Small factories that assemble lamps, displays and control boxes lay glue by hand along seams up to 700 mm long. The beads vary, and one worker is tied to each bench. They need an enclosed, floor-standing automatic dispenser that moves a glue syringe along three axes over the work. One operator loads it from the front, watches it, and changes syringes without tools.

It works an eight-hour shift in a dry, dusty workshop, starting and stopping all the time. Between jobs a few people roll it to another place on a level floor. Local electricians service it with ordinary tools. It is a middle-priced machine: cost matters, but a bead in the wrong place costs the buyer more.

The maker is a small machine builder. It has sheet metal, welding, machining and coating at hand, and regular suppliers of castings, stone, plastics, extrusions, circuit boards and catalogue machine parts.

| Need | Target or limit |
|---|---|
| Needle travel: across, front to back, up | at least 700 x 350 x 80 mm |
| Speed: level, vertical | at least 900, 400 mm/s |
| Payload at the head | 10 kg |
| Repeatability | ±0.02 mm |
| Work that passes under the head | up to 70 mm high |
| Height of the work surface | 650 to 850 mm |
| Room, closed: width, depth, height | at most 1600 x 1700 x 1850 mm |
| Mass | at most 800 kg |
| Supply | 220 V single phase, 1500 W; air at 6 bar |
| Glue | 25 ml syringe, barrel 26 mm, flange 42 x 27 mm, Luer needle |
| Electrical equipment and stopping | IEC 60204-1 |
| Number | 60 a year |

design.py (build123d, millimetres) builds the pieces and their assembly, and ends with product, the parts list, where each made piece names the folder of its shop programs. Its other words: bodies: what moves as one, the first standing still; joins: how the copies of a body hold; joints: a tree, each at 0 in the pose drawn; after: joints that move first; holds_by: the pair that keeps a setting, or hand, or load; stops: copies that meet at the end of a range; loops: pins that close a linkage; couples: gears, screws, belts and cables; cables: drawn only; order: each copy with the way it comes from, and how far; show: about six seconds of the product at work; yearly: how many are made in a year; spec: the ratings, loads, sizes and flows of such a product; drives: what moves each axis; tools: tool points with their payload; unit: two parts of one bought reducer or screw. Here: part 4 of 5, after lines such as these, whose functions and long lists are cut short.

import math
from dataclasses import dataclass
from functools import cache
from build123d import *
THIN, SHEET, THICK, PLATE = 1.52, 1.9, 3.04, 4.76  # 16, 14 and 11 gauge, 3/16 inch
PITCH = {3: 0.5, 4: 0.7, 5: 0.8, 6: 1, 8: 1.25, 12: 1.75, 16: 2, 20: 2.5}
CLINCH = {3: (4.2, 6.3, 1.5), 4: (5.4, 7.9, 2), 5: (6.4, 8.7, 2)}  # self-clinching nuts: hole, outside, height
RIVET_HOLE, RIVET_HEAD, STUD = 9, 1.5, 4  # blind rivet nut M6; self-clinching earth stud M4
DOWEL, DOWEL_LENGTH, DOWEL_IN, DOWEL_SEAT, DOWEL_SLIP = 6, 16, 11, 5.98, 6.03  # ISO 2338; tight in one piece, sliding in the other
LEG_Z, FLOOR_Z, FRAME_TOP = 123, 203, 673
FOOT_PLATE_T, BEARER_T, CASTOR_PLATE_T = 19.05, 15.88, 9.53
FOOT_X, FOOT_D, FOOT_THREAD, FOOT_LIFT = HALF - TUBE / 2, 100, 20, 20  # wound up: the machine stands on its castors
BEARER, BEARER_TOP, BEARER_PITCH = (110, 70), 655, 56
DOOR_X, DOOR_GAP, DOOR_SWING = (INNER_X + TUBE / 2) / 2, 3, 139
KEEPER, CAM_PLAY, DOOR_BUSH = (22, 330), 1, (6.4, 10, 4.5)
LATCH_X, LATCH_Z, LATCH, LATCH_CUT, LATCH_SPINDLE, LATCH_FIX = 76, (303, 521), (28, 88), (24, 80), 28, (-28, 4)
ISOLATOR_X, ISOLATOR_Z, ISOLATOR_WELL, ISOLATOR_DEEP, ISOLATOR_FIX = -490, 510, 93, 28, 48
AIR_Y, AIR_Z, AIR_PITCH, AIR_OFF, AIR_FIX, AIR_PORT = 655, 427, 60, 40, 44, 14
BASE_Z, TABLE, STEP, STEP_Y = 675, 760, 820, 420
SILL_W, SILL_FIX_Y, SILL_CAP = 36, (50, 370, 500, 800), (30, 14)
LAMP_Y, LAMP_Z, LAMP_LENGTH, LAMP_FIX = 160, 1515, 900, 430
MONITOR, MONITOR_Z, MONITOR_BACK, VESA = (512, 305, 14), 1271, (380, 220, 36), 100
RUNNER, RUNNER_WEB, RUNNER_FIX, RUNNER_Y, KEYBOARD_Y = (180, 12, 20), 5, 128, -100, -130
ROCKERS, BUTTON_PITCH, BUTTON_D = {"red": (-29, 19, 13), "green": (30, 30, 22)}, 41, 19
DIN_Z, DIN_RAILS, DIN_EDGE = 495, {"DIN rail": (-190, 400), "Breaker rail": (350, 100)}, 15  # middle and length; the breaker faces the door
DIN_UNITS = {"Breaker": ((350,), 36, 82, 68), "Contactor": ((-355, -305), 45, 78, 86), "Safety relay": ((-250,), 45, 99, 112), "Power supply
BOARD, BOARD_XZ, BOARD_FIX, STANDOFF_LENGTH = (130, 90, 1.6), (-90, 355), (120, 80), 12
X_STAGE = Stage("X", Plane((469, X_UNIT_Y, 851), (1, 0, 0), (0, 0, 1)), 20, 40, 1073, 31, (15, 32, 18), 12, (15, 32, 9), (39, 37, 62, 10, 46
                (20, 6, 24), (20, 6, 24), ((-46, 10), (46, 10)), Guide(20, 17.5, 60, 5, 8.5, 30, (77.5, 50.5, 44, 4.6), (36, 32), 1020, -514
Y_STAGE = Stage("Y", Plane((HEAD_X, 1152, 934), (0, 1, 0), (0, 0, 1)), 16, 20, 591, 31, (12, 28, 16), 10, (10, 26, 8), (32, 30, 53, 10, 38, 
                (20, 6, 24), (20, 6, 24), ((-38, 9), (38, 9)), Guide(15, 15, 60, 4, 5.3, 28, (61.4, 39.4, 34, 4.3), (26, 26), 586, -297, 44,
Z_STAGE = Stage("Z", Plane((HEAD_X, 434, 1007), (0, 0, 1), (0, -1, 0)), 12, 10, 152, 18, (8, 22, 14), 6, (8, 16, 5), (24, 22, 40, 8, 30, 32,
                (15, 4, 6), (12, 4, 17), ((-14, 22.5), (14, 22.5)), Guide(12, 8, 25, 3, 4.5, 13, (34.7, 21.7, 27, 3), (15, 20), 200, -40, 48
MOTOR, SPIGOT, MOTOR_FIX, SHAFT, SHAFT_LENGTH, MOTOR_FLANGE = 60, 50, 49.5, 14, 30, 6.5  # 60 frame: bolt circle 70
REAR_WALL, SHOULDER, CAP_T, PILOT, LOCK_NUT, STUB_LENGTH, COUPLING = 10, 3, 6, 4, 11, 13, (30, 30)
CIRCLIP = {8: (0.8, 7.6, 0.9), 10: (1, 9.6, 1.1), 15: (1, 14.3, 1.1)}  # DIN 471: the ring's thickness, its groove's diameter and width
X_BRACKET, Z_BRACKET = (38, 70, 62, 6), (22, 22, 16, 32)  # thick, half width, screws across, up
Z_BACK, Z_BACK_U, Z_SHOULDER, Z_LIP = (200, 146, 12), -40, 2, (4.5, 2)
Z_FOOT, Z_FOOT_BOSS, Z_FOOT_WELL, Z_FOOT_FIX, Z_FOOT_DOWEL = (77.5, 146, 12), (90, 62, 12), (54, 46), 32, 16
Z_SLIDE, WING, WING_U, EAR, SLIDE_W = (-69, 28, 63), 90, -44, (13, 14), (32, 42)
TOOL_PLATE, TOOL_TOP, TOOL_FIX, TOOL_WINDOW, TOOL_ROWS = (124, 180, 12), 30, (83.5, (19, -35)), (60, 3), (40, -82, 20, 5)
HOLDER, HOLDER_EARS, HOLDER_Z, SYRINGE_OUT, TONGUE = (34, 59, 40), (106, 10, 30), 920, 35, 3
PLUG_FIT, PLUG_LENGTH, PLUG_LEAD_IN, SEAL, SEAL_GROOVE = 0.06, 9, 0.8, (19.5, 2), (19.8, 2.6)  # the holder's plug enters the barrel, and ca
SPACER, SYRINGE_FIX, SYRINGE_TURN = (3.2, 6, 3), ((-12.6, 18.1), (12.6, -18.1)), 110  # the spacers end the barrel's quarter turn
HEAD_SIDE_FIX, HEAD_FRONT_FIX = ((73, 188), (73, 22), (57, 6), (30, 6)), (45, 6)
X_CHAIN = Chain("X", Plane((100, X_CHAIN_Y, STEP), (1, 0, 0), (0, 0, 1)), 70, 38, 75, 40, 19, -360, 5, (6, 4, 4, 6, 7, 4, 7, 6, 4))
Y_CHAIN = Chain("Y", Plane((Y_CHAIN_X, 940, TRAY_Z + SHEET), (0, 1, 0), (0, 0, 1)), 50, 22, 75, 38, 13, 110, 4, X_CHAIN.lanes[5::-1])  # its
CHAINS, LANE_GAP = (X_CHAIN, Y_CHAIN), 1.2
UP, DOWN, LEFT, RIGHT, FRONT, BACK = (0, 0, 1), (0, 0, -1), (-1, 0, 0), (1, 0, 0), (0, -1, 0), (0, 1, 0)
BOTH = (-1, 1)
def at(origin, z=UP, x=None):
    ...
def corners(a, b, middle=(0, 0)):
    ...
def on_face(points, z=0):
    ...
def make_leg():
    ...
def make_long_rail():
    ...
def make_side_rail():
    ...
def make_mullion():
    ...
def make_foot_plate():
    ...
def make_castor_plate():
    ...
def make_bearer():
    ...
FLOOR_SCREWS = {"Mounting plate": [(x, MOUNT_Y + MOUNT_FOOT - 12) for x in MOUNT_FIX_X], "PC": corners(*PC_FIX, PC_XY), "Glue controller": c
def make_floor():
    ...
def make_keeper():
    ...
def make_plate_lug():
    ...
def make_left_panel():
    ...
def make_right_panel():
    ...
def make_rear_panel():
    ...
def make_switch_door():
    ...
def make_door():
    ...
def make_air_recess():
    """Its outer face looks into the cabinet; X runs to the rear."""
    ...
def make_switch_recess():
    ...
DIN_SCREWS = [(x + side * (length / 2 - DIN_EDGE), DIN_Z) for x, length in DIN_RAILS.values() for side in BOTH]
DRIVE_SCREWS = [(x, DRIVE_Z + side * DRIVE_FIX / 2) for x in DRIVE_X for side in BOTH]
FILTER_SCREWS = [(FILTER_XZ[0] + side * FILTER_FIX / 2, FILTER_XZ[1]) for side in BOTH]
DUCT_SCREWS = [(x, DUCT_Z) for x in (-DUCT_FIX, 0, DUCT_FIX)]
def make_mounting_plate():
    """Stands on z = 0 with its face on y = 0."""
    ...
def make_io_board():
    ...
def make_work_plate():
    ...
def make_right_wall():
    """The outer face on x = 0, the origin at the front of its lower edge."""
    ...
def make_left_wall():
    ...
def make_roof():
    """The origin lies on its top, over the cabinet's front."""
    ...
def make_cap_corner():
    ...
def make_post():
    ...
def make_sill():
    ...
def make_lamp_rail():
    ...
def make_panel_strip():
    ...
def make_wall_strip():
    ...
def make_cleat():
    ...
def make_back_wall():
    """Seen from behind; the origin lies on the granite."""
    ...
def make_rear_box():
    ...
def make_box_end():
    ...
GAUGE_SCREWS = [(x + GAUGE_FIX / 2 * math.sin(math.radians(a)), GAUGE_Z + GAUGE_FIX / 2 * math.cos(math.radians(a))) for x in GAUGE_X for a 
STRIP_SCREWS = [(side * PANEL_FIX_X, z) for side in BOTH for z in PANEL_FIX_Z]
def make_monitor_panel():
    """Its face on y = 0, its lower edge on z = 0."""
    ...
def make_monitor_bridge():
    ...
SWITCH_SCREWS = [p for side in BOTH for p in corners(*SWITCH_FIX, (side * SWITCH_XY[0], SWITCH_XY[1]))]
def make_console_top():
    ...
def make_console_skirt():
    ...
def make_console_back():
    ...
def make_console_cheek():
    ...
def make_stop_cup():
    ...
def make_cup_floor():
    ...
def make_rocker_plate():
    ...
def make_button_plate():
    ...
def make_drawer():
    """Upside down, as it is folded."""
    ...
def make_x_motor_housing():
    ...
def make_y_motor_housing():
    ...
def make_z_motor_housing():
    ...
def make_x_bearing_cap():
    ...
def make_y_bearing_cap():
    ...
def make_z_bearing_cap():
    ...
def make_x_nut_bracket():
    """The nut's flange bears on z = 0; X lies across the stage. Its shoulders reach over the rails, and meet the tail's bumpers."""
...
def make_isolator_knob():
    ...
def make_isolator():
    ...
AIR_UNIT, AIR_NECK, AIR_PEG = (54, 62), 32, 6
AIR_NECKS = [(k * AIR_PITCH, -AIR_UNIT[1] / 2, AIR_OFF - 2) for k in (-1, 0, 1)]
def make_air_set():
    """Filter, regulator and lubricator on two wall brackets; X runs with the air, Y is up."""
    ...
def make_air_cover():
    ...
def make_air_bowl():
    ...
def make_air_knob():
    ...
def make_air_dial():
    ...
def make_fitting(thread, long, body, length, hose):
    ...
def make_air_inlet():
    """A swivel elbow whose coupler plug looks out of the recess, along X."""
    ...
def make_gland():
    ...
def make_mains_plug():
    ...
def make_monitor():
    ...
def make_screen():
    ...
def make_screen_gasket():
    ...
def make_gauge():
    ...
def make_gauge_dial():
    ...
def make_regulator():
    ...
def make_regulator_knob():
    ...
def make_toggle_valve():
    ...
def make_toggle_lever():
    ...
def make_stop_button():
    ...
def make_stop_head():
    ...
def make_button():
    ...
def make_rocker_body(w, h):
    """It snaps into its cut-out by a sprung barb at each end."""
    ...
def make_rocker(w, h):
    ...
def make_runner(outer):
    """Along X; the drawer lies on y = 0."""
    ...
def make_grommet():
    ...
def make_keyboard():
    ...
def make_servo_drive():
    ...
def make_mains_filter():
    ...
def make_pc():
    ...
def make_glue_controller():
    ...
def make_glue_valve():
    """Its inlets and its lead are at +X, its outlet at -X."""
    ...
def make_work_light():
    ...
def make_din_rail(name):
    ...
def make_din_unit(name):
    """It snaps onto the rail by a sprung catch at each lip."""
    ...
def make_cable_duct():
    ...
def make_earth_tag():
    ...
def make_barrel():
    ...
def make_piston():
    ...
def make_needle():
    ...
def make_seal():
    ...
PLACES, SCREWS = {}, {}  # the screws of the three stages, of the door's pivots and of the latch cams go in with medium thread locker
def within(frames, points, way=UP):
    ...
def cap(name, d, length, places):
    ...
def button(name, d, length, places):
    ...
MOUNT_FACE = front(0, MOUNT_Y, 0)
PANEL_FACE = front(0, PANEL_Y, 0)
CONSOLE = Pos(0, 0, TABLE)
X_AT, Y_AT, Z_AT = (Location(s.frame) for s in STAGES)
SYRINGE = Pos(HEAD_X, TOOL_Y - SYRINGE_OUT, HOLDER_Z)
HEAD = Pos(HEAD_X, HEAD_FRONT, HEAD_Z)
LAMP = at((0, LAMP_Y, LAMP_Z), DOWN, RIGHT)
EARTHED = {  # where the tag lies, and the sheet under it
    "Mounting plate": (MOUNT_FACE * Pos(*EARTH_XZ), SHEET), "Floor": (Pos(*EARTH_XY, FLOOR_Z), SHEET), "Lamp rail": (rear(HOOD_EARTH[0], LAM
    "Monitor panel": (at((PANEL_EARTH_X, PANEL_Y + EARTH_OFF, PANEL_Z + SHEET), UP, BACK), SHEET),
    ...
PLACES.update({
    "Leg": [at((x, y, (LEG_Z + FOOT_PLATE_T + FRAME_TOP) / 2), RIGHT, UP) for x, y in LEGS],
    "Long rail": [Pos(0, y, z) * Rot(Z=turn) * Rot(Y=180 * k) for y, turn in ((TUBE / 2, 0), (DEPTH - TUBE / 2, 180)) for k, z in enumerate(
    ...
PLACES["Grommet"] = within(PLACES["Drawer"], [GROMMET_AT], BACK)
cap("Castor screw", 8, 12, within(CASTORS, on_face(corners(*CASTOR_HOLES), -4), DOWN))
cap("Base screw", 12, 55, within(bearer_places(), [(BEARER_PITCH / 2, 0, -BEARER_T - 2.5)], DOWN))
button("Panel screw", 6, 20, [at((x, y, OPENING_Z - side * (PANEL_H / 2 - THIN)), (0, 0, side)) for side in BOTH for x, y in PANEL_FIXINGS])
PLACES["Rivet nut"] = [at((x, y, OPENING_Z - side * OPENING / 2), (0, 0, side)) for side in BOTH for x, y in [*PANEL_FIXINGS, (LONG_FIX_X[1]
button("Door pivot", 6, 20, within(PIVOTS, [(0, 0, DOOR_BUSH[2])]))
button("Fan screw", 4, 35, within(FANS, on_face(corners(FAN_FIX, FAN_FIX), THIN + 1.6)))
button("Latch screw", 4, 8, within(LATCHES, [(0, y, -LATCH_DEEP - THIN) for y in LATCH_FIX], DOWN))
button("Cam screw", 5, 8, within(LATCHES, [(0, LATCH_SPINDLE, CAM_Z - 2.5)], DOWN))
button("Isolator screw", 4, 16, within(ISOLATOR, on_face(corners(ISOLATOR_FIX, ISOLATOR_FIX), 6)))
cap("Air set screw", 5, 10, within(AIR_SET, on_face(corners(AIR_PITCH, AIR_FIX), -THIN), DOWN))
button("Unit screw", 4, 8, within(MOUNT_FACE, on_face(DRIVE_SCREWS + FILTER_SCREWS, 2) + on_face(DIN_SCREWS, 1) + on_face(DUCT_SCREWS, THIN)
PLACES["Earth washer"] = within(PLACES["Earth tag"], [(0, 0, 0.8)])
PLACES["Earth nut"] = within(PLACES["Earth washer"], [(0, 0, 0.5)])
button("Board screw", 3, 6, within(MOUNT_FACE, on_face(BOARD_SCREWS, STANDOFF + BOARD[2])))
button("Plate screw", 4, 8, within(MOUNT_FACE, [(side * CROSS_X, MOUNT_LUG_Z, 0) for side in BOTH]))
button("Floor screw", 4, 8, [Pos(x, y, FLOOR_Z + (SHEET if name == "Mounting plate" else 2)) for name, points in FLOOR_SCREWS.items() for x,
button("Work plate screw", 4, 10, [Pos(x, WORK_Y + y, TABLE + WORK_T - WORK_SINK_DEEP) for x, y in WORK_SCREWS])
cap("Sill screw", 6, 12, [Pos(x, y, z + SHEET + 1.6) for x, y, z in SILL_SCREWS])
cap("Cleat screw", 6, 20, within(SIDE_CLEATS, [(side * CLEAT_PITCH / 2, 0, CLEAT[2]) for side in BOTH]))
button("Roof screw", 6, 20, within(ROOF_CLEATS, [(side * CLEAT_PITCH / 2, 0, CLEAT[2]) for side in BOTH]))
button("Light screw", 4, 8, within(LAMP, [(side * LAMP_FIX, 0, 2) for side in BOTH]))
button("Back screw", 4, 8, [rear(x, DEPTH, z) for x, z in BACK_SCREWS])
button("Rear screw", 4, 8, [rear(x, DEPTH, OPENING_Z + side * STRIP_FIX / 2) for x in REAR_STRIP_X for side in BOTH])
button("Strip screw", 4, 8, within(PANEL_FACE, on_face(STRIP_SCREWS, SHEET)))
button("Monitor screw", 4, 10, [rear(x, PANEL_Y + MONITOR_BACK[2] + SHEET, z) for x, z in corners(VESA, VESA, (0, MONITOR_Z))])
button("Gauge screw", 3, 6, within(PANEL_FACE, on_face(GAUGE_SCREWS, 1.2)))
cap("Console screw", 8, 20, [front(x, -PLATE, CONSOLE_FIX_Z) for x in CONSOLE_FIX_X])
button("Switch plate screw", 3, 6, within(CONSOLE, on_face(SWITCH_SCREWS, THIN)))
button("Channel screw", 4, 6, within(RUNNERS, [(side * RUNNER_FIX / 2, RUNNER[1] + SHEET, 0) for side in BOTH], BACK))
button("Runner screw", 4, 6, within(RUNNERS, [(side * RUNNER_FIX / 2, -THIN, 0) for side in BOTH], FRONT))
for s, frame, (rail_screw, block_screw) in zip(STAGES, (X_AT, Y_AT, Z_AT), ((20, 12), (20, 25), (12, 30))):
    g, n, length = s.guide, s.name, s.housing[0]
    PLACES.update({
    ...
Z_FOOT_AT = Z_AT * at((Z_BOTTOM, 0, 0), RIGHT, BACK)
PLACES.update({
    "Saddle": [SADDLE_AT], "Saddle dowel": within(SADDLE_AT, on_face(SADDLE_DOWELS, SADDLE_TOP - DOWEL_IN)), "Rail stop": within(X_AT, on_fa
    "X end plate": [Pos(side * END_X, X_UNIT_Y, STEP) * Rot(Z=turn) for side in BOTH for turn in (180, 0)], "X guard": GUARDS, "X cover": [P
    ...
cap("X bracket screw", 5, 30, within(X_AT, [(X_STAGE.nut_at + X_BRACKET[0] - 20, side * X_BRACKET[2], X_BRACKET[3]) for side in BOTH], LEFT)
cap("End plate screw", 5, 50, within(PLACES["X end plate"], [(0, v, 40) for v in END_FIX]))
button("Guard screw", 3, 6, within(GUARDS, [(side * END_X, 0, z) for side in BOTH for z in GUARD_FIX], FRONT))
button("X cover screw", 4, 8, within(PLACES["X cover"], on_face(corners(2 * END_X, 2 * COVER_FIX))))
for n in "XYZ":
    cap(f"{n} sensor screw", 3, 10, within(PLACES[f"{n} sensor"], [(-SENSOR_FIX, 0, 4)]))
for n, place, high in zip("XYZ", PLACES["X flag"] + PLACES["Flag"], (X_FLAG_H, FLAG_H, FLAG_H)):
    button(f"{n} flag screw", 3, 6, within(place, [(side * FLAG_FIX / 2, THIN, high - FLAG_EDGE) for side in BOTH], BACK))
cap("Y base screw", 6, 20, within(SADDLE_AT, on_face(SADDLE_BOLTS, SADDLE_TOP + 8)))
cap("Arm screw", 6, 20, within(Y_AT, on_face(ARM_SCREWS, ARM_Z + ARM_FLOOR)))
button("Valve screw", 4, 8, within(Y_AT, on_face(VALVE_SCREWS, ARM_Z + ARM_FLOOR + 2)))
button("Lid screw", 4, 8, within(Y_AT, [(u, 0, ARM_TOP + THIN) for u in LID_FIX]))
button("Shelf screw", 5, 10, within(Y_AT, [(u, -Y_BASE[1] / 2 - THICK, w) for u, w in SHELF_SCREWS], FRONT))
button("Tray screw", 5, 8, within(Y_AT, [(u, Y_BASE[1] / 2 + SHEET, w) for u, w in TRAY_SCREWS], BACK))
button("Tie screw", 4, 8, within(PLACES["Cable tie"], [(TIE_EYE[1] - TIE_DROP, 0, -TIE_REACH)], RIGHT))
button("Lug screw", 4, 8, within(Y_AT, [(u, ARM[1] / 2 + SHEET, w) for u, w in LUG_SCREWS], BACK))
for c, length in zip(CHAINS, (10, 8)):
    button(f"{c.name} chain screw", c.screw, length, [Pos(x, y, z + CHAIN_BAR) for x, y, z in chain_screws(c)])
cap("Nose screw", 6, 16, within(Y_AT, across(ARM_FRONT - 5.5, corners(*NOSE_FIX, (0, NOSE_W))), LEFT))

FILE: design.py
cap("Z bracket screw", 5, 12, within(Z_AT, [(Z_BRACKET_U, side * Z_BRACKET[2], SLIDE_W[0] + 4) for side in BOTH]))
cap("Z tail screw", 5, 20, within(Z_FOOT_AT, [(side * Z_FOOT_FIX, Z_REAR + Z_BACK[2] / 2, -Z_FOOT[2]) for side in BOTH], DOWN))
cap("Tool plate screw", 4, 16, within(Z_AT, on_face(TOOL_SCREWS, EAR_TOP + 7.5)))
button("Holder screw", 5, 20, within(SYRINGE, [(side * TOOL_ROWS[0], SYRINGE_OUT - HOLDER_EARS[1], HOLDER_FIX_Z) for side in BOTH], FRONT))
cap("Barrel screw", 3, 16, within(PLACES["Syringe plate"], on_face(SYRINGE_FIX, -THICK), DOWN))
button("Head screw", 3, 6, [HEAD * at((side * (Z_BACK[1] / 2 + THIN), y, z), (side, 0, 0)) for side in BOTH for y, z in HEAD_SIDE_FIX] + within(HEAD, [(side * HEAD_FRONT_FIX[0], 0, HEAD_FRONT_FIX[1]) for side in BOTH], FRONT))

CLINCHED = {"Floor nut": 4, "Unit nut": 4, "Light nut": 4, "Panel nut": 4, "Console nut": 3, "Shelf nut": 5, "Chain nut": 4}
PLACES.update({
    "Floor nut": [at((x, y, FLOOR_Z - SHEET), DOWN) for points in FLOOR_SCREWS.values() for x, y in points],
    "Unit nut": within(MOUNT_FACE, on_face(DRIVE_SCREWS + FILTER_SCREWS + DIN_SCREWS + DUCT_SCREWS, -SHEET), DOWN),
    "Light nut": within(LAMP, [(side * LAMP_FIX, 0, -SHEET) for side in BOTH], DOWN),
    "Panel nut": within(PANEL_FACE, on_face(STRIP_SCREWS, -SHEET), DOWN),
    "Console nut": within(CONSOLE, on_face(SWITCH_SCREWS, -SHEET), DOWN),
    "Shelf nut": [at((x, y, z - THICK), DOWN) for x, y, z in chain_screws(X_CHAIN)[2:]], "Chain nut": [at((x, y, z - SHEET), DOWN) for x, y, z in chain_screws(Y_CHAIN)],
    "Gauge nut": within(PANEL_FACE, on_face(GAUGE_SCREWS, -SHEET), DOWN), "Sill washer": [Pos(x, y, z + SHEET) for x, y, z in SILL_SCREWS], "Sill cap": [Pos(SILL_X, SILL_FIX_Y[0], TABLE + SHEET)],
})


def laid(name, piece):
    return [place * piece for place in PLACES[name]]


def screws(name):
    return laid(name, make_screw(*SCREWS[name]))


if __name__ == "__main__":
    assembly = Compound(children=[
        *laid("Leg", make_leg()),  # Leg
        *laid("Long rail", make_long_rail()),  # Long rail
        *laid("Side rail", make_side_rail()),  # Side rail
        *laid("Mullion", make_mullion()),  # Mullion
        *laid("Foot plate", make_foot_plate()),  # Foot plate
        *laid("Castor plate", make_castor_plate()),  # Castor plate
        *laid("Bearer", make_bearer()),  # Bearer
        *laid("Floor", make_floor()),  # Floor
        *laid("Keeper", make_keeper()),  # Keeper
        *laid("Plate lug", make_plate_lug()),  # Plate lug
        *laid("Foot pad", make_foot_pad()),  # Foot pad
        *laid("Foot stud", make_foot_stud()),  # Foot stud
        *laid("Foot nut", make_nut(FOOT_THREAD)),  # Foot nut
        *laid("Swivel castor", make_castor_fork(True)),  # Swivel castor
        *laid("Rigid castor", make_castor_fork(False)),  # Rigid castor
        *laid("Swivel wheel", make_castor_wheel()),  # Swivel wheel
        *laid("Swivel tyre", make_castor_tyre()),  # Swivel tyre
        *laid("Rigid wheel", make_castor_wheel()),  # Rigid wheel
        *laid("Rigid tyre", make_castor_tyre()),  # Rigid tyre
        *laid("Base pad", make_base_pad()),  # Base pad
        *laid("Pad nut", make_nut(16)),  # Pad nut
        *laid("Base washer", make_washer(13, 24, 2.5)),  # Base washer
        *laid("Granite base", make_granite_base()),  # Granite base
        *laid("Work plate", make_work_plate()),  # Work plate
        *laid("Lifting insert", make_washer(16, 22, 35)),  # Lifting insert
        *laid("Left panel", make_left_panel()),  # Left panel
        *laid("Right panel", make_right_panel()),  # Right panel
        *laid("Rear panel", make_rear_panel()),  # Rear panel
        *laid("Switch door", make_switch_door()),  # Switch door
        *laid("Door", make_door()),  # Door
        *laid("Door bush", make_washer(*DOOR_BUSH)),  # Door bush
        *laid("Door washer", make_washer(10.2, 16, DOOR_GAP - RIVET_HEAD)),  # Door washer
        *laid("Air recess", make_air_recess()),  # Air recess
        *laid("Switch recess", make_switch_recess()),  # Switch recess
        *laid("Latch body", make_latch_body()),  # Latch body
        *laid("Latch button", make_latch_button()),  # Latch button
        *laid("Latch clip", make_latch_clip()),  # Latch clip
        *laid("Latch handle", make_latch_handle()),  # Latch handle
        *laid("Latch cam", make_latch_cam()),  # Latch cam
        *laid("Isolator plate", make_isolator_plate()),  # Isolator plate
        *laid("Isolator knob", make_isolator_knob()),  # Isolator knob
        *laid("Isolator", make_isolator()),  # Isolator
        *laid("Fan", make_fan()),  # Fan
        *laid("Fan rotor", make_fan_rotor()),  # Fan rotor
        *laid("Fan guard", make_fan_guard()),  # Fan guard
        *laid("Fan nut", make_fan_nut()),  # Fan nut
        *laid("Air set", make_air_set()),  # Air set
        *laid("Air cover", make_air_cover()),  # Air cover
        *laid("Air dial", make_air_dial()),  # Air dial
        *laid("Air bowl", make_air_bowl()),  # Air bowl
        *laid("Air knob", make_air_knob()),  # Air knob
        *laid("Air inlet", make_air_inlet()),  # Air inlet
        *laid("Air fitting", make_fitting(13.2, 9, 17, 24, 8)),  # Air fitting
        *laid("Gland", make_gland()),  # Gland
        *laid("Gland nut", make_nut(16, 22, 5)),  # Gland nut
        *laid("Mains plug", make_mains_plug()),  # Mains plug
        *laid("Mounting plate", make_mounting_plate()),  # Mounting plate
        *laid("DIN rail", make_din_rail("DIN rail")),  # DIN rail
        *laid("Breaker rail", make_din_rail("Breaker rail")),  # Breaker rail
        *laid("Breaker", make_din_unit("Breaker")),  # Breaker
        *laid("Contactor", make_din_unit("Contactor")),  # Contactor
        *laid("Safety relay", make_din_unit("Safety relay")),  # Safety relay
        *laid("Power supply", make_din_unit("Power supply")),  # Power supply
        *laid("Terminal row", make_din_unit("Terminal row")),  # Terminal row
        *laid("Servo drive", make_servo_drive()),  # Servo drive
        *laid("Mains filter", make_mains_filter()),  # Mains filter
        *laid("Cable duct", make_cable_duct()),  # Cable duct
        *laid("Standoff", make_washer(3, CLINCH[3][0], STANDOFF_LENGTH)),  # Standoff
        *laid("IO board", make_io_board()),  # IO board
        *laid("Earth tag", make_earth_tag()),  # Earth tag
        *laid("Earth stud", make_earth_stud()),  # Earth stud
        *laid("PC", make_pc()),  # PC
        *laid("Glue controller", make_glue_controller()),  # Glue controller
        *laid("Right wall", make_right_wall()),  # Right wall
        *laid("Left wall", make_left_wall()),  # Left wall
        *laid("Roof", make_roof()),  # Roof
        *laid("Cap corner", make_cap_corner()),  # Cap corner
        *laid("Post", make_post()),  # Post
        *laid("Sill", make_sill()),  # Sill
        *laid("Lamp rail", make_lamp_rail()),  # Lamp rail
        *laid("Work light", make_work_light()),  # Work light
        *laid("Panel strip", make_panel_strip()),  # Panel strip
        *laid("Wall strip", make_wall_strip()),  # Wall strip
        *laid("Cleat", make_cleat()),  # Cleat
        *laid("Cleat nut", make_nut(6)),  # Cleat nut
        *laid("Back wall", make_back_wall()),  # Back wall
        *laid("Rear box", make_rear_box()),  # Rear box
        *laid("Box end", make_box_end()),  # Box end
        *laid("Monitor panel", make_monitor_panel()),  # Monitor panel
        *laid("Monitor bridge", make_monitor_bridge()),  # Monitor bridge
        *laid("Monitor", make_monitor()),  # Monitor
        *laid("Screen", make_screen()),  # Screen
        *laid("Screen gasket", make_screen_gasket()),  # Screen gasket
        *laid("Gauge", make_gauge()),  # Gauge
        *laid("Gauge dial", make_gauge_dial()),  # Gauge dial
        *laid("Regulator", make_regulator()),  # Regulator
        *laid("Regulator knob", make_regulator_knob()),  # Regulator knob
        *laid("Regulator nut", make_nut(30, 35, 5)),  # Regulator nut
        *laid("Toggle valve", make_toggle_valve()),  # Toggle valve
        *laid("Toggle lever", make_toggle_lever()),  # Toggle lever
        *laid("Toggle nut", make_nut(12, 15, 3)),  # Toggle nut
        *laid("Glue valve", make_glue_valve()),  # Glue valve
        *laid("Console top", make_console_top()),  # Console top
        *laid("Console skirt", make_console_skirt()),  # Console skirt
        *laid("Console back", make_console_back()),  # Console back
        *laid("Console pin", make_dowel()),  # Console pin
        *laid("Console cheek", make_console_cheek()),  # Console cheek
        *laid("Stop cup", make_stop_cup()),  # Stop cup
        *laid("Cup floor", make_cup_floor()),  # Cup floor
        *laid("Stop button", make_stop_button()),  # Stop button
        *laid("Stop head", make_stop_head()),  # Stop head
        *laid("Stop nut", make_nut(22, 27, 7)),  # Stop nut
        *laid("Rocker plate", make_rocker_plate()),  # Rocker plate
        *laid("Button plate", make_button_plate()),  # Button plate
        *laid("Red switch", make_rocker_body(*ROCKERS["red"][1:])),  # Red switch
        *laid("Red rocker", make_rocker(*ROCKERS["red"][1:])),  # Red rocker
        *laid("Green switch", make_rocker_body(*ROCKERS["green"][1:])),  # Green switch
        *laid("Green rocker", make_rocker(*ROCKERS["green"][1:])),  # Green rocker
        *laid("Button", make_button()),  # Button
        *laid("Button nut", make_nut(BUTTON_D, 22, 3)),  # Button nut
        *laid("Drawer", make_drawer()),  # Drawer
        *laid("Slide channel", make_runner(True)),  # Slide channel
        *laid("Slide runner", make_runner(False)),  # Slide runner
        *laid("Keyboard", make_keyboard()),  # Keyboard
        *laid("Grommet", make_grommet()),  # Grommet
        *screws("Castor screw"),  # Castor screw
        *screws("Base screw"),  # Base screw
        *screws("Panel screw"),  # Panel screw
        *laid("Rivet nut", make_rivet_nut()),  # Rivet nut
        *screws("Door pivot"),  # Door pivot

        *screws("Fan screw"),  # Fan screw
        *screws("Latch screw"),  # Latch screw
        *screws("Cam screw"),  # Cam screw
        *screws("Isolator screw"),  # Isolator screw
        *screws("Air set screw"),  # Air set screw
        *screws("Unit screw"),  # Unit screw
        *laid("Earth washer", make_washer(4.3, 8, 0.5)),  # Earth washer
        *laid("Earth nut", make_nut(STUD)),  # Earth nut
        *screws("Board screw"),  # Board screw
        *screws("Plate screw"),  # Plate screw
        *screws("Floor screw"),  # Floor screw
        *screws("Work plate screw"),  # Work plate screw
        *screws("Sill screw"),  # Sill screw
        *screws("Cleat screw"),  # Cleat screw
        *screws("Roof screw"),  # Roof screw
        *screws("Light screw"),  # Light screw
        *screws("Back screw"),  # Back screw
        *screws("Rear screw"),  # Rear screw
        *screws("Strip screw"),  # Strip screw
        *screws("Monitor screw"),  # Monitor screw
        *screws("Gauge screw"),  # Gauge screw
        *screws("Valve screw"),  # Valve screw
        *screws("Console screw"),  # Console screw
        *screws("Switch plate screw"),  # Switch plate screw
        *screws("Channel screw"),  # Channel screw
        *screws("Runner screw"),  # Runner screw
        *laid("X rail", make_rail(X_STAGE.guide)),  # X rail
        *laid("X block", make_block(X_STAGE.guide)),  # X block
        *laid("X motor housing", make_x_motor_housing()),  # X motor housing
        *laid("X ball screw", make_ball_screw(X_STAGE)),  # X ball screw
        *laid("X ball nut", make_ball_nut(X_STAGE)),  # X ball nut
        *laid("X bearing cap", make_x_bearing_cap()),  # X bearing cap
        *laid("X nut bracket", make_x_nut_bracket()),  # X nut bracket
        *laid("X thrust bearing", make_bearing(X_STAGE.fixed, True)),  # X thrust bearing
        *laid("X thrust ring", make_bearing(X_STAGE.fixed, False)),  # X thrust ring
        *laid("X tail bearing", make_bearing(X_STAGE.tail, True)),  # X tail bearing
        *laid("X tail ring", make_bearing(X_STAGE.tail, False)),  # X tail ring
        *laid("X circlip", make_circlip(X_STAGE)),  # X circlip
        *laid("X lock nut", make_lock_nut(X_STAGE)),  # X lock nut
        *laid("X coupling", make_coupling(X_STAGE)),  # X coupling
        *laid("X motor", make_motor(X_STAGE)),  # X motor
        *laid("X motor shaft", make_motor_shaft()),  # X motor shaft
        *laid("X bumper", make_bumper(*X_STAGE.bumper)),  # X bumper
        *laid("X tail bumper", make_bumper(*X_STAGE.tail_bumper)),  # X tail bumper
        *laid("X housing dowel", make_dowel()),  # X housing dowel
        *laid("X tail dowel", make_dowel()),  # X tail dowel
        *screws("X rail screw"),  # X rail screw
        *screws("X block screw"),  # X block screw
        *screws("X housing screw"),  # X housing screw
        *screws("X cap screw"),  # X cap screw
        *screws("X motor screw"),  # X motor screw
        *screws("X nut screw"),  # X nut screw
        *laid("X tail support", make_x_tail_support()),  # X tail support
        *screws("X bracket screw"),  # X bracket screw
        *screws("X tail screw"),  # X tail screw
        *laid("Y rail", make_rail(Y_STAGE.guide)),  # Y rail
        *laid("Y block", make_block(Y_STAGE.guide)),  # Y block
        *laid("Y motor housing", make_y_motor_housing()),  # Y motor housing
        *laid("Y ball screw", make_ball_screw(Y_STAGE)),  # Y ball screw
        *laid("Y ball nut", make_ball_nut(Y_STAGE)),  # Y ball nut
        *laid("Y bearing cap", make_y_bearing_cap()),  # Y bearing cap
        *laid("Y thrust bearing", make_bearing(Y_STAGE.fixed, True)),  # Y thrust bearing
        *laid("Y thrust ring", make_bearing(Y_STAGE.fixed, False)),  # Y thrust ring
        *laid("Y tail bearing", make_bearing(Y_STAGE.tail, True)),  # Y tail bearing
        *laid("Y tail ring", make_bearing(Y_STAGE.tail, False)),  # Y tail ring
        *laid("Y circlip", make_circlip(Y_STAGE)),  # Y circlip
        *laid("Y lock nut", make_lock_nut(Y_STAGE)),  # Y lock nut
        *laid("Y coupling", make_coupling(Y_STAGE)),  # Y coupling
        *laid("Y motor", make_motor(Y_STAGE)),  # Y motor
        *laid("Y motor shaft", make_motor_shaft()),  # Y motor shaft
        *laid("Y bumper", make_bumper(*Y_STAGE.bumper)),  # Y bumper
        *laid("Y tail bumper", make_bumper(*Y_STAGE.tail_bumper)),  # Y tail bumper
        *laid("Y housing dowel", make_dowel()),  # Y housing dowel
        *laid("Y tail dowel", make_dowel()),  # Y tail dowel
        *screws("Y rail screw"),  # Y rail screw
        *screws("Y block screw"),  # Y block screw
        *screws("Y housing screw"),  # Y housing screw
        *screws("Y cap screw"),  # Y cap screw
        *screws("Y motor screw"),  # Y motor screw
        *screws("Y nut screw"),  # Y nut screw
        *laid("Y tail support", make_y_tail_support()),  # Y tail support
        *screws("Y tail screw"),  # Y tail screw
        *laid("Z rail", make_rail(Z_STAGE.guide)),  # Z rail
        *laid("Z block", make_block(Z_STAGE.guide)),  # Z block
        *laid("Z motor housing", make_z_motor_housing()),  # Z motor housing
        *laid("Z ball screw", make_ball_screw(Z_STAGE)),  # Z ball screw
        *laid("Z ball nut", make_ball_nut(Z_STAGE)),  # Z ball nut
        *laid("Z bearing cap", make_z_bearing_cap()),  # Z bearing cap
        *laid("Z nut bracket", make_z_nut_bracket()),  # Z nut bracket
        *laid("Z thrust bearing", make_bearing(Z_STAGE.fixed, True)),  # Z thrust bearing
        *laid("Z thrust ring", make_bearing(Z_STAGE.fixed, False)),  # Z thrust ring
        *laid("Z tail bearing", make_bearing(Z_STAGE.tail, True)),  # Z tail bearing
        *laid("Z tail ring", make_bearing(Z_STAGE.tail, False)),  # Z tail ring
        *laid("Z circlip", make_circlip(Z_STAGE)),  # Z circlip
        *laid("Z lock nut", make_lock_nut(Z_STAGE)),  # Z lock nut
        *laid("Z coupling", make_coupling(Z_STAGE)),  # Z coupling
        *laid("Z motor", make_motor(Z_STAGE)),  # Z motor
        *laid("Z motor shaft", make_motor_shaft()),  # Z motor shaft
        *laid("Z bumper", make_bumper(*Z_STAGE.bumper)),  # Z bumper
        *laid("Z tail bumper", make_bumper(*Z_STAGE.tail_bumper)),  # Z tail bumper
        *laid("Z housing dowel", make_dowel()),  # Z housing dowel
        *laid("Z tail dowel", make_dowel()),  # Z tail dowel
        *screws("Z rail screw"),  # Z rail screw
        *screws("Z block screw"),  # Z block screw
        *screws("Z housing screw"),  # Z housing screw
        *screws("Z cap screw"),  # Z cap screw
        *screws("Z motor screw"),  # Z motor screw
        *screws("Z nut screw"),  # Z nut screw
        *laid("Saddle", make_saddle()),  # Saddle
        *laid("Saddle dowel", make_dowel()),  # Saddle dowel
        *laid("Rail stop", make_dowel()),  # Rail stop
        *laid("X end plate", make_x_end_plate()),  # X end plate
        *laid("X guard", make_x_guard()),  # X guard
        *laid("X cover", make_x_cover()),  # X cover
        *laid("X sensor", make_sensor()),  # X sensor
        *laid("X flag", make_x_flag()),  # X flag
        *laid("Y base", make_y_base()),  # Y base
        *laid("Y carriage", make_y_carriage()),  # Y carriage
        *laid("Arm", make_arm()),  # Arm
        *laid("Arm lid", make_arm_lid()),  # Arm lid
        *laid("Arm dowel", make_dowel()),  # Arm dowel
        *laid("Y sensor", make_sensor()),  # Y sensor
        *laid("Z sensor", make_sensor()),  # Z sensor
        *laid("Flag", make_flag()),  # Flag
        *laid("Chain bracket", make_chain_bracket()),  # Chain bracket
        *laid("Chain tray", make_chain_tray()),  # Chain tray
        *laid("Chain lug", make_chain_lug()),  # Chain lug
        *laid("X inner link", make_chain_link(X_CHAIN, True)),  # X inner link
        *laid("X outer link", make_chain_link(X_CHAIN, False)),  # X outer link
        *laid("Y inner link", make_chain_link(Y_CHAIN, True)),  # Y inner link
        *laid("Y outer link", make_chain_link(Y_CHAIN, False)),  # Y outer link
        *laid("X chain end", make_chain_end(X_CHAIN)),  # X chain end
        *laid("X cable clamp", make_cable_clamp(X_CHAIN)),  # X cable clamp
        *laid("Y chain end", make_chain_end(Y_CHAIN)),  # Y chain end
        *laid("Y cable clamp", make_cable_clamp(Y_CHAIN)),  # Y cable clamp
        *laid("Cable tie", make_cable_tie()),  # Cable tie
        *laid("Nose dowel", make_dowel()),  # Nose dowel
        *laid("Z back plate", make_z_back_plate()),  # Z back plate
        *laid("Z slide", make_z_slide()),  # Z slide
        *laid("Z foot", make_z_foot()),  # Z foot
        *laid("Tool plate", make_tool_plate()),  # Tool plate
        *laid("Head cover", make_head_cover()),  # Head cover
        *laid("Head side", make_head_side()),  # Head side
        *laid("Syringe holder", make_syringe_holder()),  # Syringe holder
        *laid("Barrel", make_barrel()),  # Barrel
        *laid("Piston", make_piston()),  # Piston
        *laid("Needle", make_needle()),  # Needle
        *laid("Seal", make_seal()),  # Seal
        *laid("Syringe plate", make_syringe_plate()),  # Syringe plate
        *laid("Plate spacer", make_washer(*SPACER)),  # Plate spacer
        *laid("Head fitting", make_fitting(5, 4, 9, 13, 4)),  # Head fitting
        *screws("End plate screw"),  # End plate screw
        *screws("Guard screw"),  # Guard screw
        *screws("X cover screw"),  # X cover screw
        *screws("X sensor screw"),  # X sensor screw
        *screws("Y sensor screw"),  # Y sensor screw
        *screws("Z sensor screw"),  # Z sensor screw
        *screws("X flag screw"),  # X flag screw
        *screws("Y flag screw"),  # Y flag screw
        *screws("Z flag screw"),  # Z flag screw
        *screws("Y base screw"),  # Y base screw
        *screws("Arm screw"),  # Arm screw
        *screws("Lid screw"),  # Lid screw
        *screws("Shelf screw"),  # Shelf screw
        *screws("Tray screw"),  # Tray screw
        *screws("Tie screw"),  # Tie screw
        *screws("Lug screw"),  # Lug screw
        *screws("X chain screw"),  # X chain screw
        *screws("Y chain screw"),  # Y chain screw
        *screws("Nose screw"),  # Nose screw
        *screws("Z bracket screw"),  # Z bracket screw
        *screws("Z tail screw"),  # Z tail screw
        *screws("Tool plate screw"),  # Tool plate screw
        *screws("Holder screw"),  # Holder screw
        *screws("Barrel screw"),  # Barrel screw
        *screws("Head screw"),  # Head screw
        *laid("Floor nut", make_clinch_nut(4)),  # Floor nut
        *laid("Unit nut", make_clinch_nut(4)),  # Unit nut
        *laid("Light nut", make_clinch_nut(4)),  # Light nut
        *laid("Panel nut", make_clinch_nut(4)),  # Panel nut
        *laid("Console nut", make_clinch_nut(3)),  # Console nut
        *laid("Shelf nut", make_clinch_nut(5)),  # Shelf nut
        *laid("Chain nut", make_clinch_nut(4)),  # Chain nut
        *laid("Gauge nut", make_nut(3)),  # Gauge nut
        *laid("Sill washer", make_washer(6.4, 12, 1.6)),  # Sill washer
        *laid("Sill cap", make_sill_cap()),  # Sill cap
    ])


# ================================================================ the product
WHITE, ALLOY, BLACK, ZINC = "#e9e9ee paint", "#d9dadf anodised aluminium", "black plastic", "zinc steel"


def copies(*names):
    """A name with a number is that copy; one without stands for all its copies."""
    return [c for n in names for c in ([n] if n not in PLACES else [f"{n}-{k + 1}" for k in range(len(PLACES[n]))])]


def made(names, material, finish, **more):
    return {n: {"folder": n.lower().replace(" ", "_"), "material": material, "finish": finish, **more} for n in names.split(", ")}


def thread(d, points, way, depth, male=False, pitch=None):
    return [{"male": male, "d": d, "pitch": pitch or PITCH[d], "from": list(p), "to": list(Vector(p) + Vector(way) * depth)} for p in points]


def bought(name, material, finish, grams, threads=()):
    return {"bought": name, "material": material, "finish": finish, "grams": grams, **({"threads": list(threads)} if threads else {})}


def panel_nut(d, pitch, high, material, finish, grams):
    return bought(f"panel nut M{d} x {pitch}", material, finish, grams, thread(d, [(0, 0, 0)], UP, high, pitch=pitch))


def stage_pieces(s, watts, grams):
    n, g = s.name, s.guide
    guide = f"profile rail and carriages, size {g.width}, {g.length} long"
    screw = f"ground ball screw and nut {s.d} x {s.lead}, C5, thread {s.thread} long"
    motor = f"AC servo motor 220 V {watts} W, 3000 rpm, 60 frame, 17 bit encoder" + {"X": ", high-inertia rotor 0.6 kg cm2", "Y": "", "Z": ", spring brake 24 V"}[n]
    # X's pair stands back to back, and its lock nut preloads it: it holds the long screw's end against tilting, which raises its whirling speed
    pair = f"angular contact ball bearing pair {({15: '7002 A DB, 30 degrees', 12: '7001 DF', 8: '708 DF'})[s.fixed[0]]}, {' x '.join(map(str, s.fixed))}"
    tail = f"BEARING {({15: 6002, 10: 6000, 8: 688})[s.tail[0]]}"
    return {
        f"{n} rail": bought(guide, "bearing steel", "ground steel", grams[0]),
        f"{n} block": bought(guide, "bearing steel", "ground steel", grams[1], thread(g.screw, on_face(corners(*g.fix), g.top), DOWN, g.screw + 1)),
        f"{n} ball screw": bought(screw, "bearing steel", "bright steel", grams[2], thread(s.fixed[0], [(s.fixed[2], 0, 0)], RIGHT, LOCK_NUT + 2, True, 1)),
        f"{n} ball nut": bought(screw, "bearing steel", "grey steel", grams[3]),
        f"{n} thrust bearing": bought(pair, "bearing steel", "ground steel", 3 * s.fixed[0]), f"{n} thrust ring": bought(pair, "bearing steel", "ground steel", s.fixed[0]),
        f"{n} tail bearing": {"bought": tail}, f"{n} tail ring": {"bought": tail},
        f"{n} circlip": {**bought(f"external circlip DIN 471, {s.tail[0]} x {CIRCLIP[s.tail[0]][0]}", "spring steel", "blackened steel", round(s.tail[0] ** 2 / 270, 1)), "flexible": True},
        f"{n} lock nut": bought(f"self-locking bearing nut M{s.fixed[0]} x 1", "steel", "blackened steel", s.fixed[0], thread(s.fixed[0], [(0, 0, 0)], UP, LOCK_NUT, pitch=1)),
        f"{n} coupling": bought(f"double disc coupling 30 x 28 with two clamp hubs, bores {s.stub} and {SHAFT}, 4 N m", "aluminium", "aluminium", 45),
        f"{n} motor": bought(motor, "aluminium", "black paint", grams[4]), f"{n} motor shaft": bought(motor, "steel", "bright steel", 95),
        **{f"{n} {name}": bought(f"polyurethane bumper {d} x {length}, 90 Shore A, with M{stud} stud", "polyurethane", "#b8862d plastic", round(d * d * length / 1000 + stud ** 3 / 60), thread(stud, [(0, 0, 0)], DOWN, 1.5 * stud, True))
           for name, (d, stud, length) in (("bumper", s.bumper), ("tail bumper", s.tail_bumper))},
        f"{n} sensor": bought("inductive proximity sensor 8 x 8, 24 V, NPN, 2.5 mm", "PBT", "#e0561c plastic", 4),
    }


FOOT, AIR = "levelling foot 100, M20 x 110, 15 kN", "filter, regulator and lubricator set G1/4, 10 bar, with gauge"
LATCH_UNIT, HANDLE = "flush push-button latch 88 x 28, quarter turn", "padlockable isolator handle 64 x 64, red on yellow"
FAN_UNIT, SCREEN = "axial fan 80 x 80 x 25, 24 V 2 W", "monitor 22 inch, 230 V 20 W, VESA 100"
GAUGE, REGULATOR, TOGGLE = "flanged pressure gauge 40, 10 bar", "panel air regulator, 0 to 7 bar", "toggle air valve 3/2, M12 neck"
STOP, SLIDE, SYRINGE_SET = "emergency stop button 22 mm, 2 NC, 230 V 6 A", "ball-bearing drawer slide 20 x 180 with end stops, hold-in detent and release lever, 10 kg", "dispensing syringe 25 ml with piston and Luer needle"
NECK = thread(AIR_NECK, [(0, 0, 0)], DOWN, 6, True, 1.5)
PIECES = {
    **made("Leg, Long rail, Side rail, Mullion, Castor plate, Keeper, Plate lug, Wall strip, Back wall, Console back, Stop cup", "mild steel S235", WHITE),
    **made("Floor, Left panel, Right panel, Rear panel, Switch door, Door, Air recess, Switch recess, Right wall, Left wall, Roof, Cap corner, Post, Sill, Lamp rail, Panel strip, Rear box, Box end, "
           "Monitor panel, Monitor bridge, Console top, Console skirt, Console cheek, Cup floor, Rocker plate, Button plate, Drawer, X guard, X cover, Arm lid, Head cover, Head side", "steel DC01", WHITE),
    **made("X flag, Flag, Chain bracket, Chain tray, Chain lug", "steel DC01", ZINC),
    **made("Syringe plate", "mild steel S235", ZINC), **made("Mounting plate", "galvanised steel DX51D", ZINC),
    **made(", ".join(f"{n} {p}" for n in "XYZ" for p in ("motor housing", "bearing cap")) + ", X nut bracket, Z nut bracket, X tail support, Y tail support, Y base, Y carriage", "aluminium 6061-T6", "black anodised"),
    **made("Work plate, Saddle, X end plate, Arm, Z back plate, Z foot, Z slide, Tool plate, Syringe holder", "aluminium 6061-T6", ALLOY),
    **made("Cleat", "aluminium 6061-T6", WHITE), **made("IO board", "FR4", "green plastic"),
    **made("Foot plate", "mild steel S235", WHITE, threads=thread(FOOT_THREAD, [(0, 0, 0)], UP, FOOT_PLATE_T)),
    **made("Bearer", "mild steel S235", WHITE, threads=thread(16, [(-BEARER_PITCH / 2, 0, 0)], DOWN, BEARER_T)),
    **{name: {"bought": f"{standard} M{d}x{length}", "finish": ZINC} for name, (standard, d, length) in SCREWS.items()},
    **{name: {"bought": f"ISO4032 M{d}"} for name, d in (("Foot nut", FOOT_THREAD), ("Pad nut", 16), ("Cleat nut", 6), ("Earth nut", STUD), ("Gauge nut", 3))},
    **{name: {"bought": f"ISO2338 {DOWEL}x{DOWEL_LENGTH}"} for name in PLACES if name.endswith(("dowel", "Rail stop", "Console pin"))},
    "Base washer": {"bought": "ISO7089 M12"}, "Gland": {"bought": "GLAND M16", "finish": BLACK}, "Seal": {"bought": f"ORING {SEAL[0]}x{SEAL[1]}", "material": "rubber FKM"},
    **stage_pieces(X_STAGE, 400, (2250, 300, 2590, 380, 1100)), **stage_pieces(Y_STAGE, 400, (850, 180, 930, 220, 1100)), **stage_pieces(Z_STAGE, 200, (130, 34, 150, 100, 1050)),
    "Granite base": bought("lapped black granite machine base 1380 x 885 with step, bonded threaded inserts and dowel bushes, those of the X unit machined after bonding", "granite", "#2c2c31 stone", 382000, [t for d, deep, way, points in INSERTS for t in thread(d, points, way, deep)]),
    "Lifting insert": bought("stone insert M16 x 35", "stainless steel 304", "stainless steel", 50, thread(16, [(0, 0, 0)], UP, 35)),
    "Base pad": bought("levelling pad 40 with M16 stud", "steel", ZINC, 170, thread(16, [(0, 0, -10)], DOWN, 52, True)),
    "Foot pad": bought(FOOT, "PA6-GF30", BLACK, 260), "Foot stud": bought(FOOT, "steel", ZINC, 340, thread(FOOT_THREAD, [(0, 0, 50)], UP, 100, True)),
    **{f"{kind} {piece}": bought(f"{kind.lower()} plate castor 100 x 32, polyurethane on iron, 250 kg", *rest) for kind in ("Swivel", "Rigid")
       for piece, rest in (("castor", ("steel", ZINC, 750)), ("wheel", ("cast iron", "#55565c paint", 750)), ("tyre", ("polyurethane", "#8e1f1c plastic", 95)))},
    "Door bush": bought("steel spacer 6.4 x 10 x 4.5", "steel", ZINC, 1.6), "Door washer": bought("nylon washer 10.2 x 16 x 1.5", "PA6", "white plastic", 0.2),
    "Rivet nut": bought("blind rivet nut M6, flat head, sheet 0.5-3, steel", "steel", ZINC, 4.3, thread(6, [(0, 0, -7.5)], DOWN, 6.5)),
    **{name: {"bought": f"CLINCH M{d}"} for name, d in CLINCHED.items()}, "Standoff": {"bought": f"STANDOFF M3x{STANDOFF_LENGTH}"}, "Earth stud": {"bought": f"STUD M{STUD}x10"},
    "Fan nut": {"bought": "ISO10511 M4"}, "Sill washer": {"bought": "ISO7089 M6"}, "Sill cap": bought("push-on cap 30 for an M6 socket screw", "PP", BLACK, 8),
    "Plate spacer": bought("steel spacer 3.2 x 6 x 3", "steel", ZINC, 0.5),
    "Latch body": bought(LATCH_UNIT, "zinc", "chrome", 110, thread(4, [(0, y, -LATCH_DEEP) for y in LATCH_FIX], UP, 10)), "Latch button": bought(LATCH_UNIT, "ABS", "#c8242a plastic", 1),
    "Latch handle": bought(LATCH_UNIT, "zinc", "chrome", 35, thread(5, [(0, 0, CAM_Z - 2.5)], UP, 12)), "Latch cam": bought("latch cam 39, square 8", "steel", ZINC, 15), "Latch clip": bought("latch fixing clip", "steel", ZINC, 35),
    "Isolator plate": bought(HANDLE, "PA6", "#e3bb22 plastic", 35), "Isolator knob": bought(HANDLE, "PA6", "#b3261e plastic", 35),
    "Isolator": bought("mains isolator switch, 2 poles, 400 V 25 A", "PA6-GF30 V0", BLACK, 150, thread(4, on_face(corners(ISOLATOR_FIX, ISOLATOR_FIX)), DOWN, 12)),
    "Fan": bought(FAN_UNIT, "PBT", BLACK, 60), "Fan rotor": bought(FAN_UNIT, "PBT", BLACK, 25), "Fan guard": bought("wire finger guard 80", "steel", "chrome", 16),
    "Air set": bought(AIR, "aluminium A380", "#b9b6b0 paint", 750, thread(5, on_face(corners(AIR_PITCH, AIR_FIX)), UP, 12) + [t for side in BOTH for t in thread(13.2, [(side * (AIR_PITCH + AIR_UNIT[0] / 2), AIR_PORT, AIR_OFF)], (-side, 0, 0), 11, pitch=1.337)]
                      + thread(AIR_NECK, AIR_NECKS, BACK, 8, pitch=1.5)),
    "Air cover": bought(AIR, "ABS", "#2c56b8 plastic", 8), "Air bowl": bought(AIR, "aluminium", "#b9b6b0 paint", 90, NECK), "Air knob": bought(AIR, "acetal", BLACK, 30, NECK), "Air dial": bought(AIR, "ABS", BLACK, 15),
    "Air fitting": bought("push-in fitting G1/4 for 8 mm tube", "brass", "nickel", 20, thread(13.2, [(0, 0, 0)], DOWN, 9, True, 1.337)),
    "Air inlet": bought("swivel elbow G1/4 with quick coupler plug", "brass", "nickel", 55, thread(13.2, [(0, 0, 0)], DOWN, 9, True, 1.337)),
    "Head fitting": bought("push-in fitting M5 for 4 mm tube, with inner hexagon", "brass", "nickel", 3, thread(5, [(0, 0, 0)], DOWN, 4, True)),
    "Gland nut": panel_nut(16, 1.5, 5, "PA6", BLACK, 2), "Mains plug": bought("mains plug 250 V 16 A with earth", "PVC", BLACK, 40),
    **{name: bought(f"DIN rail 35 x 7.5, {length} long", "steel", ZINC, length // 3) for name, (_, length) in DIN_RAILS.items()}, "Cable duct": bought("slotted cable duct 40 x 40, 800 long", "PVC", "grey plastic", 180),
    "Breaker": bought("circuit breaker, 2 poles, 230 V 16 A", "PA6 V0", "white plastic", 220), "Contactor": bought("contactor, 3 poles with mirror contact, 230 V 18 A, coil 24 V", "PA6 V0", "grey plastic", 380),
    "Safety relay": bought("safety relay, 2 channels, monitored reset, 2 contacts at once and 2 after 0.2 s, 24 V 2 W", "PA6 V0", "yellow plastic", 320), "Power supply": bought("DIN rail power supply 230 V to 24 V 5 A 120 W", "aluminium", "aluminium", 600),
    "Terminal row": bought("terminal blocks 4 mm2, row of 24 with earth blocks, 32 A", "PA6 V0", "grey plastic", 270),
    "Servo drive": bought("AC servo drive 230 V 400 W, 2.8 A, 8.4 A peak, with quick stop, safe torque off, brake output and built-in braking resistor 100 ohm 40 W", "PC V0", "dark grey plastic", 900), "Mains filter": bought("mains filter 250 V 16 A", "steel", "nickel", 220),
    "PC": bought("industrial PC 230 V 120 W with 4-axis motion card and USB", "aluminium", "dark grey paint", 6000), "Glue controller": bought("timed glue controller 230 V 20 W, with start input and 24 V valve output", "steel", "grey paint", 1800),
    "Earth tag": bought("ring terminal M4 for 2.5 mm2, angled", "copper", "tin", 1), "Earth washer": bought("toothed lock washer DIN 6798 A, M4", "spring steel", ZINC, 0.14),
    "Grommet": {**bought("rubber grommet for a 14 mm hole, 14 x 10, 1.5 mm panel", "rubber", "black rubber", 1), "flexible": True},
    "Work light": bought("LED bar light 24 V 14 W, 900 long", "aluminium", "white plastic", 450),
    "Monitor": bought(SCREEN, "ABS", BLACK, 2000, thread(4, on_face(corners(VESA, VESA), -MONITOR_BACK[2]), UP, 10)), "Screen": bought(SCREEN, "glass", "#0b0b0e plastic", 700),
    "Screen gasket": bought(SCREEN, "foam", "black rubber", 3),
    "Gauge": bought(GAUGE, "steel", "chrome", 70), "Gauge dial": bought(GAUGE, "aluminium", "#4a4a55 paint", 4),
    "Regulator": bought(REGULATOR, "aluminium A380", "aluminium", 160, thread(30, [(0, 0, -SHEET)], UP, SHEET + 8, True, 1.5)), "Regulator knob": bought(REGULATOR, "acetal", "#a9a9ad plastic", 12),
    "Regulator nut": panel_nut(30, 1.5, 5, "acetal", "#8c8c92 plastic", 3),
    "Toggle valve": bought(TOGGLE, "brass", "nickel", 45, thread(12, [(0, 0, -SHEET)], UP, SHEET + 9, True, 0.75)), "Toggle lever": bought(TOGGLE, "brass", "chrome", 4), "Toggle nut": panel_nut(12, 0.75, 3, "brass", "nickel", 2),
    "Glue valve": bought("solenoid valve 3/2, 24 V 3 W, with suck-back ejector and push-in ports, 7 bar", "aluminium", "aluminium", 140),
    "Stop button": bought(STOP, "PA6", BLACK, 30, thread(22, [(0, 0, 0)], DOWN, 14, True, 1)), "Stop head": bought(STOP, "PA6", "#c0202a plastic", 15), "Stop nut": panel_nut(22, 1, 7, "PA6", BLACK, 2),

    **{f"{colour.title()} {piece}": bought(f"{colour} lit rocker switch {w} x {h}, snap-in, 24 V 6 A", "PA6", finish, 4) for (colour, (_, w, h)), lit in zip(ROCKERS.items(), ("#c8242a plastic", "#17a866 plastic"))
       for piece, finish in (("switch", BLACK), ("rocker", lit))},
    "Button": bought("metal push button 19 mm, 1 NO, 24 V 2 A", "stainless steel 304", "stainless steel", 20, thread(BUTTON_D, [(0, 0, 0)], DOWN, 14, True, 1)), "Button nut": panel_nut(BUTTON_D, 1, 3, "brass", "nickel", 3),
    "Slide channel": bought(SLIDE, "steel", "blackened steel", 90, thread(4, [(side * RUNNER_FIX / 2, RUNNER[1], 0) for side in BOTH], FRONT, RUNNER_WEB)),
    "Slide runner": bought(SLIDE, "steel", "blackened steel", 60, thread(4, [(side * RUNNER_FIX / 2, 0, 0) for side in BOTH], BACK, 6)), "Keyboard": bought("USB keyboard 5 V 0.5 W", "ABS", BLACK, 500),
    **{f"{c.name} {piece}": bought(f"cable chain {c.high} x {c.width}, R{c.radius}, {c.links} links with snap-open bars, two ends with strain relief combs", "PA6-GF30", BLACK, grams) for c, grams in zip(CHAINS, (24, 13)) for piece in ("inner link", "outer link", "chain end", "cable clamp")},
    "Cable tie": bought("cable tie 3.6 x 150, screw eye M4, nylon, 180 N", "pa66", "white plastic", 0.81),
    "Barrel": bought(SYRINGE_SET, "PP", "clear", 10), "Piston": bought(SYRINGE_SET, "HDPE", "white plastic", 2), "Needle": bought(SYRINGE_SET, "stainless steel 304", "stainless steel", 1),
}


def of(n, pieces):
    return [f"{n} {piece}" for piece in pieces.split(", ")]


def earthing(piece):
    return [f"Earth {part}-{list(EARTHED).index(piece) + 1}" for part in ("stud", "tag", "washer", "nut")]


def carried(n):
    return of(n, "block, block screw, ball nut, nut screw, flag screw" + ", nut bracket, bracket screw" * (n != "Y"))


def standing(n):
    return of(n, "rail, rail screw, motor housing, housing screw, housing dowel, bearing cap, cap screw, thrust bearing, tail bearing, tail screw, tail dowel, motor, motor screw, bumper, tail bumper, sensor, sensor screw")


BODIES = {
    "frame": [],
    "saddle": copies(*carried("X"), *standing("Y"), "Saddle", "Saddle dowel", "X flag", "Y base", "Y base screw", "Y tail support", "Chain bracket", "Shelf screw", "Chain tray", "Tray screw", "Cable tie", "Tie screw",
                     "Shelf nut", "Chain nut-1", "Chain nut-2", "X chain screw-3", "X chain screw-4", "X chain end-2", "X cable clamp-2", "Y chain end-1", "Y cable clamp-1", "Y chain screw-1", "Y chain screw-2"),
    "arm": copies(*carried("Y"), *standing("Z"), "Y carriage", "Flag-1", "Arm", "Arm dowel", "Arm screw", "Arm lid", "Lid screw", "Glue valve", "Valve screw", "Chain lug", "Lug screw", "Chain nut-3", "Chain nut-4", "Y chain end-2", "Y cable clamp-2", "Y chain screw-3", "Y chain screw-4",
                  "Nose dowel", "Nose screw", "Z back plate", "Z foot", "Head cover", "Head side", "Head screw"),
    "head": copies(*carried("Z"), "Z slide", "Flag-2", "Tool plate", "Tool plate screw", "Syringe holder", "Holder screw", "Head fitting", "Seal", "Syringe plate", "Plate spacer", "Barrel screw"),
    "syringe": copies("Barrel", "Piston", "Needle"),
    **{f"{n} spindle": copies(*of(n, "ball screw, thrust ring, tail ring, circlip, lock nut, coupling, motor shaft")) for n in "XYZ"},
    "door": copies("Door", "Latch body", "Latch button", "Latch clip", "Latch screw", *earthing("Door")),
    **{f"latch {k}": [f"{piece}-{k}" for piece in ("Latch handle", "Latch cam", "Cam screw")] for k in (1, 2)},
    "drawer": copies("Drawer", "Slide runner", "Runner screw", "Grommet", "Keyboard"),
    **{f"{c.name} link {k + 1}": [f"{c.name} {('inner', 'outer')[k % 2]} link-{k // 2 + 1}"] for c in CHAINS for k in range(c.links)},
}


def joined(kind, *pairs):
    """Each copy of the first piece with the copy of the second that has its number, or with its only one."""
    out = []
    for a, b in zip(pairs[::2], pairs[1::2]):
        others = copies(b)
        out += [[c, others[k % len(others)], kind] for k, c in enumerate(copies(a))]
    return out


RAIL_LEGS = {"Long rail": ((1, 3), (1, 3), (2, 4), (2, 4)), "Side rail": ((1, 2), (1, 2), (3, 4), (3, 4))}
JOINS = [
    # the frame is MIG welded
    *[[f"{rail}-{k + 1}", f"Leg-{leg}", "weld"] for rail, ends in RAIL_LEGS.items() for k, legs in enumerate(ends) for leg in legs],
    *[[f"{a}-{i}", f"Long rail-{j}", "weld"] for a, pairs in (("Side rail", ((5, 2), (5, 4), (6, 2), (6, 4))), ("Mullion", ((1, 1), (1, 2), (2, 3), (2, 4))), ("Castor plate", ((1, 1), (2, 3), (3, 1), (4, 3))),
                                                              ("Floor", ((1, 1), (1, 3))), ("Bearer", ((5, 4),))) for i, j in pairs],
    *[[f"{a}-{i}", f"Side rail-{j}", "weld"] for a, pairs in (("Bearer", ((1, 2), (2, 2), (3, 4), (4, 4))), ("Floor", ((1, 1), (1, 3))), ("Plate lug", ((1, 5), (2, 6)))) for i, j in pairs],
    *joined("weld", "Foot plate", "Leg", "Keeper", "Mullion-1", "Wall strip-6", "Leg-2", "Wall strip-7", "Mullion-2", "Wall strip-8", "Mullion-2", "Wall strip-9", "Leg-4"),
    # sheet is TIG welded, and ground flush where it shows
    *joined("weld", "Air recess", "Left panel", "Switch recess", "Switch door", "Left wall", "Roof", "Right wall", "Roof", "Cap corner", "Roof", "Box end", "Rear box", "Box end", "Back wall", "Rear box", "Back wall",
            "Monitor bridge", "Monitor panel", "Head side", "Head cover", "Console skirt", "Console top", "Console back", "Console top", "Console cheek", "Console top",
            "Console cheek", "Console back", "Console cheek", "Console skirt", "Console skirt", "Console back", "Stop cup", "Console top", "Cup floor", "Stop cup"),
    *[[f"{piece}-{k + 1}", wall, "weld"] for piece in ("Cap corner", "Post", "Sill", "Panel strip", "Wall strip") for k, wall in enumerate(copies("Left wall", "Right wall"))],
    *joined("weld", "Left wall", "Lamp rail", "Right wall", "Lamp rail"), *[[f"Wall strip-{k}", "Roof-1", "weld"] for k in (3, 4, 5)],
    *joined("glue", "Lifting insert", "Granite base"), *joined("rests", "Keyboard", "Drawer", "Mains plug", "Air recess"),
    # the tyres are cast on their wheels, the dials sit in their cases, and the covers and knobs clip on, all as bought
    *joined("glue", "Swivel tyre", "Swivel wheel", "Rigid tyre", "Rigid wheel", "Gauge dial", "Gauge", "Air dial", "Air cover-2"), *joined("press", "Air cover", "Air set", "Regulator knob", "Regulator"),
    *joined("snap", "Red switch", "Rocker plate", "Green switch", "Rocker plate", "Grommet", "Drawer"), *[j for name in DIN_UNITS for j in joined("snap", name, "Breaker rail" if name == "Breaker" else "DIN rail")],
    # self-clinching nuts, standoffs and studs are pressed until the sheet flows into their groove; they are drawn at the hole's size
    *joined("press", "Floor nut", "Floor", "Unit nut", "Mounting plate", "Standoff", "Mounting plate", "Light nut", "Lamp rail", "Panel nut", "Monitor panel", "Console nut", "Console top", "Shelf nut", "Chain bracket"),
    *[[nut, sheet, "press"] for nut, sheet in zip(copies("Chain nut"), copies("Chain tray", "Chain tray", "Chain lug", "Chain lug"))],
    *[[stud, sheet, "press"] for stud, sheet in zip(copies("Earth stud"), copies(*EARTHED))],
    *[[nut, rail, "crimp"] for nut, rail in zip(copies("Rivet nut"), [rail for k in (2, 1) for rail in [f"Side rail-{k}"] * 2 + [f"Side rail-{k + 2}"] * 2 + [f"Long rail-{k}"] * 3])],
    *joined("press", "Saddle dowel", "Saddle", "Arm dowel", "Y carriage", "Nose dowel", "Arm", "Rail stop", "Granite base", "Console pin", "Granite base", "Sill cap", "Sill screw-5"),
    *[j for n, tail in zip("XYZ", ("X tail support", "Y tail support", "Z back plate")) for j in joined("press", f"{n} housing dowel", f"{n} motor housing", f"{n} tail dowel", tail)],
    # the tail journals are ground k5; they are drawn at the bearing's bore
    *[j for n in "XYZ" for j in joined("press", f"{n} tail ring", f"{n} ball screw") + joined("snap", f"{n} circlip", f"{n} ball screw") + joined("clamp", f"{n} coupling", f"{n} ball screw", f"{n} coupling", f"{n} motor shaft")],
]


def put(names, way=None, travel=60):
    return {"put": copies(*names.split(", ")), **({"from": list(way), "travel": travel} if way else {})}


def each(name, way, travel, numbers=None):
    return [put(c, way, travel) for c in (copies(name) if numbers is None else [f"{name}-{k}" for k in numbers])]
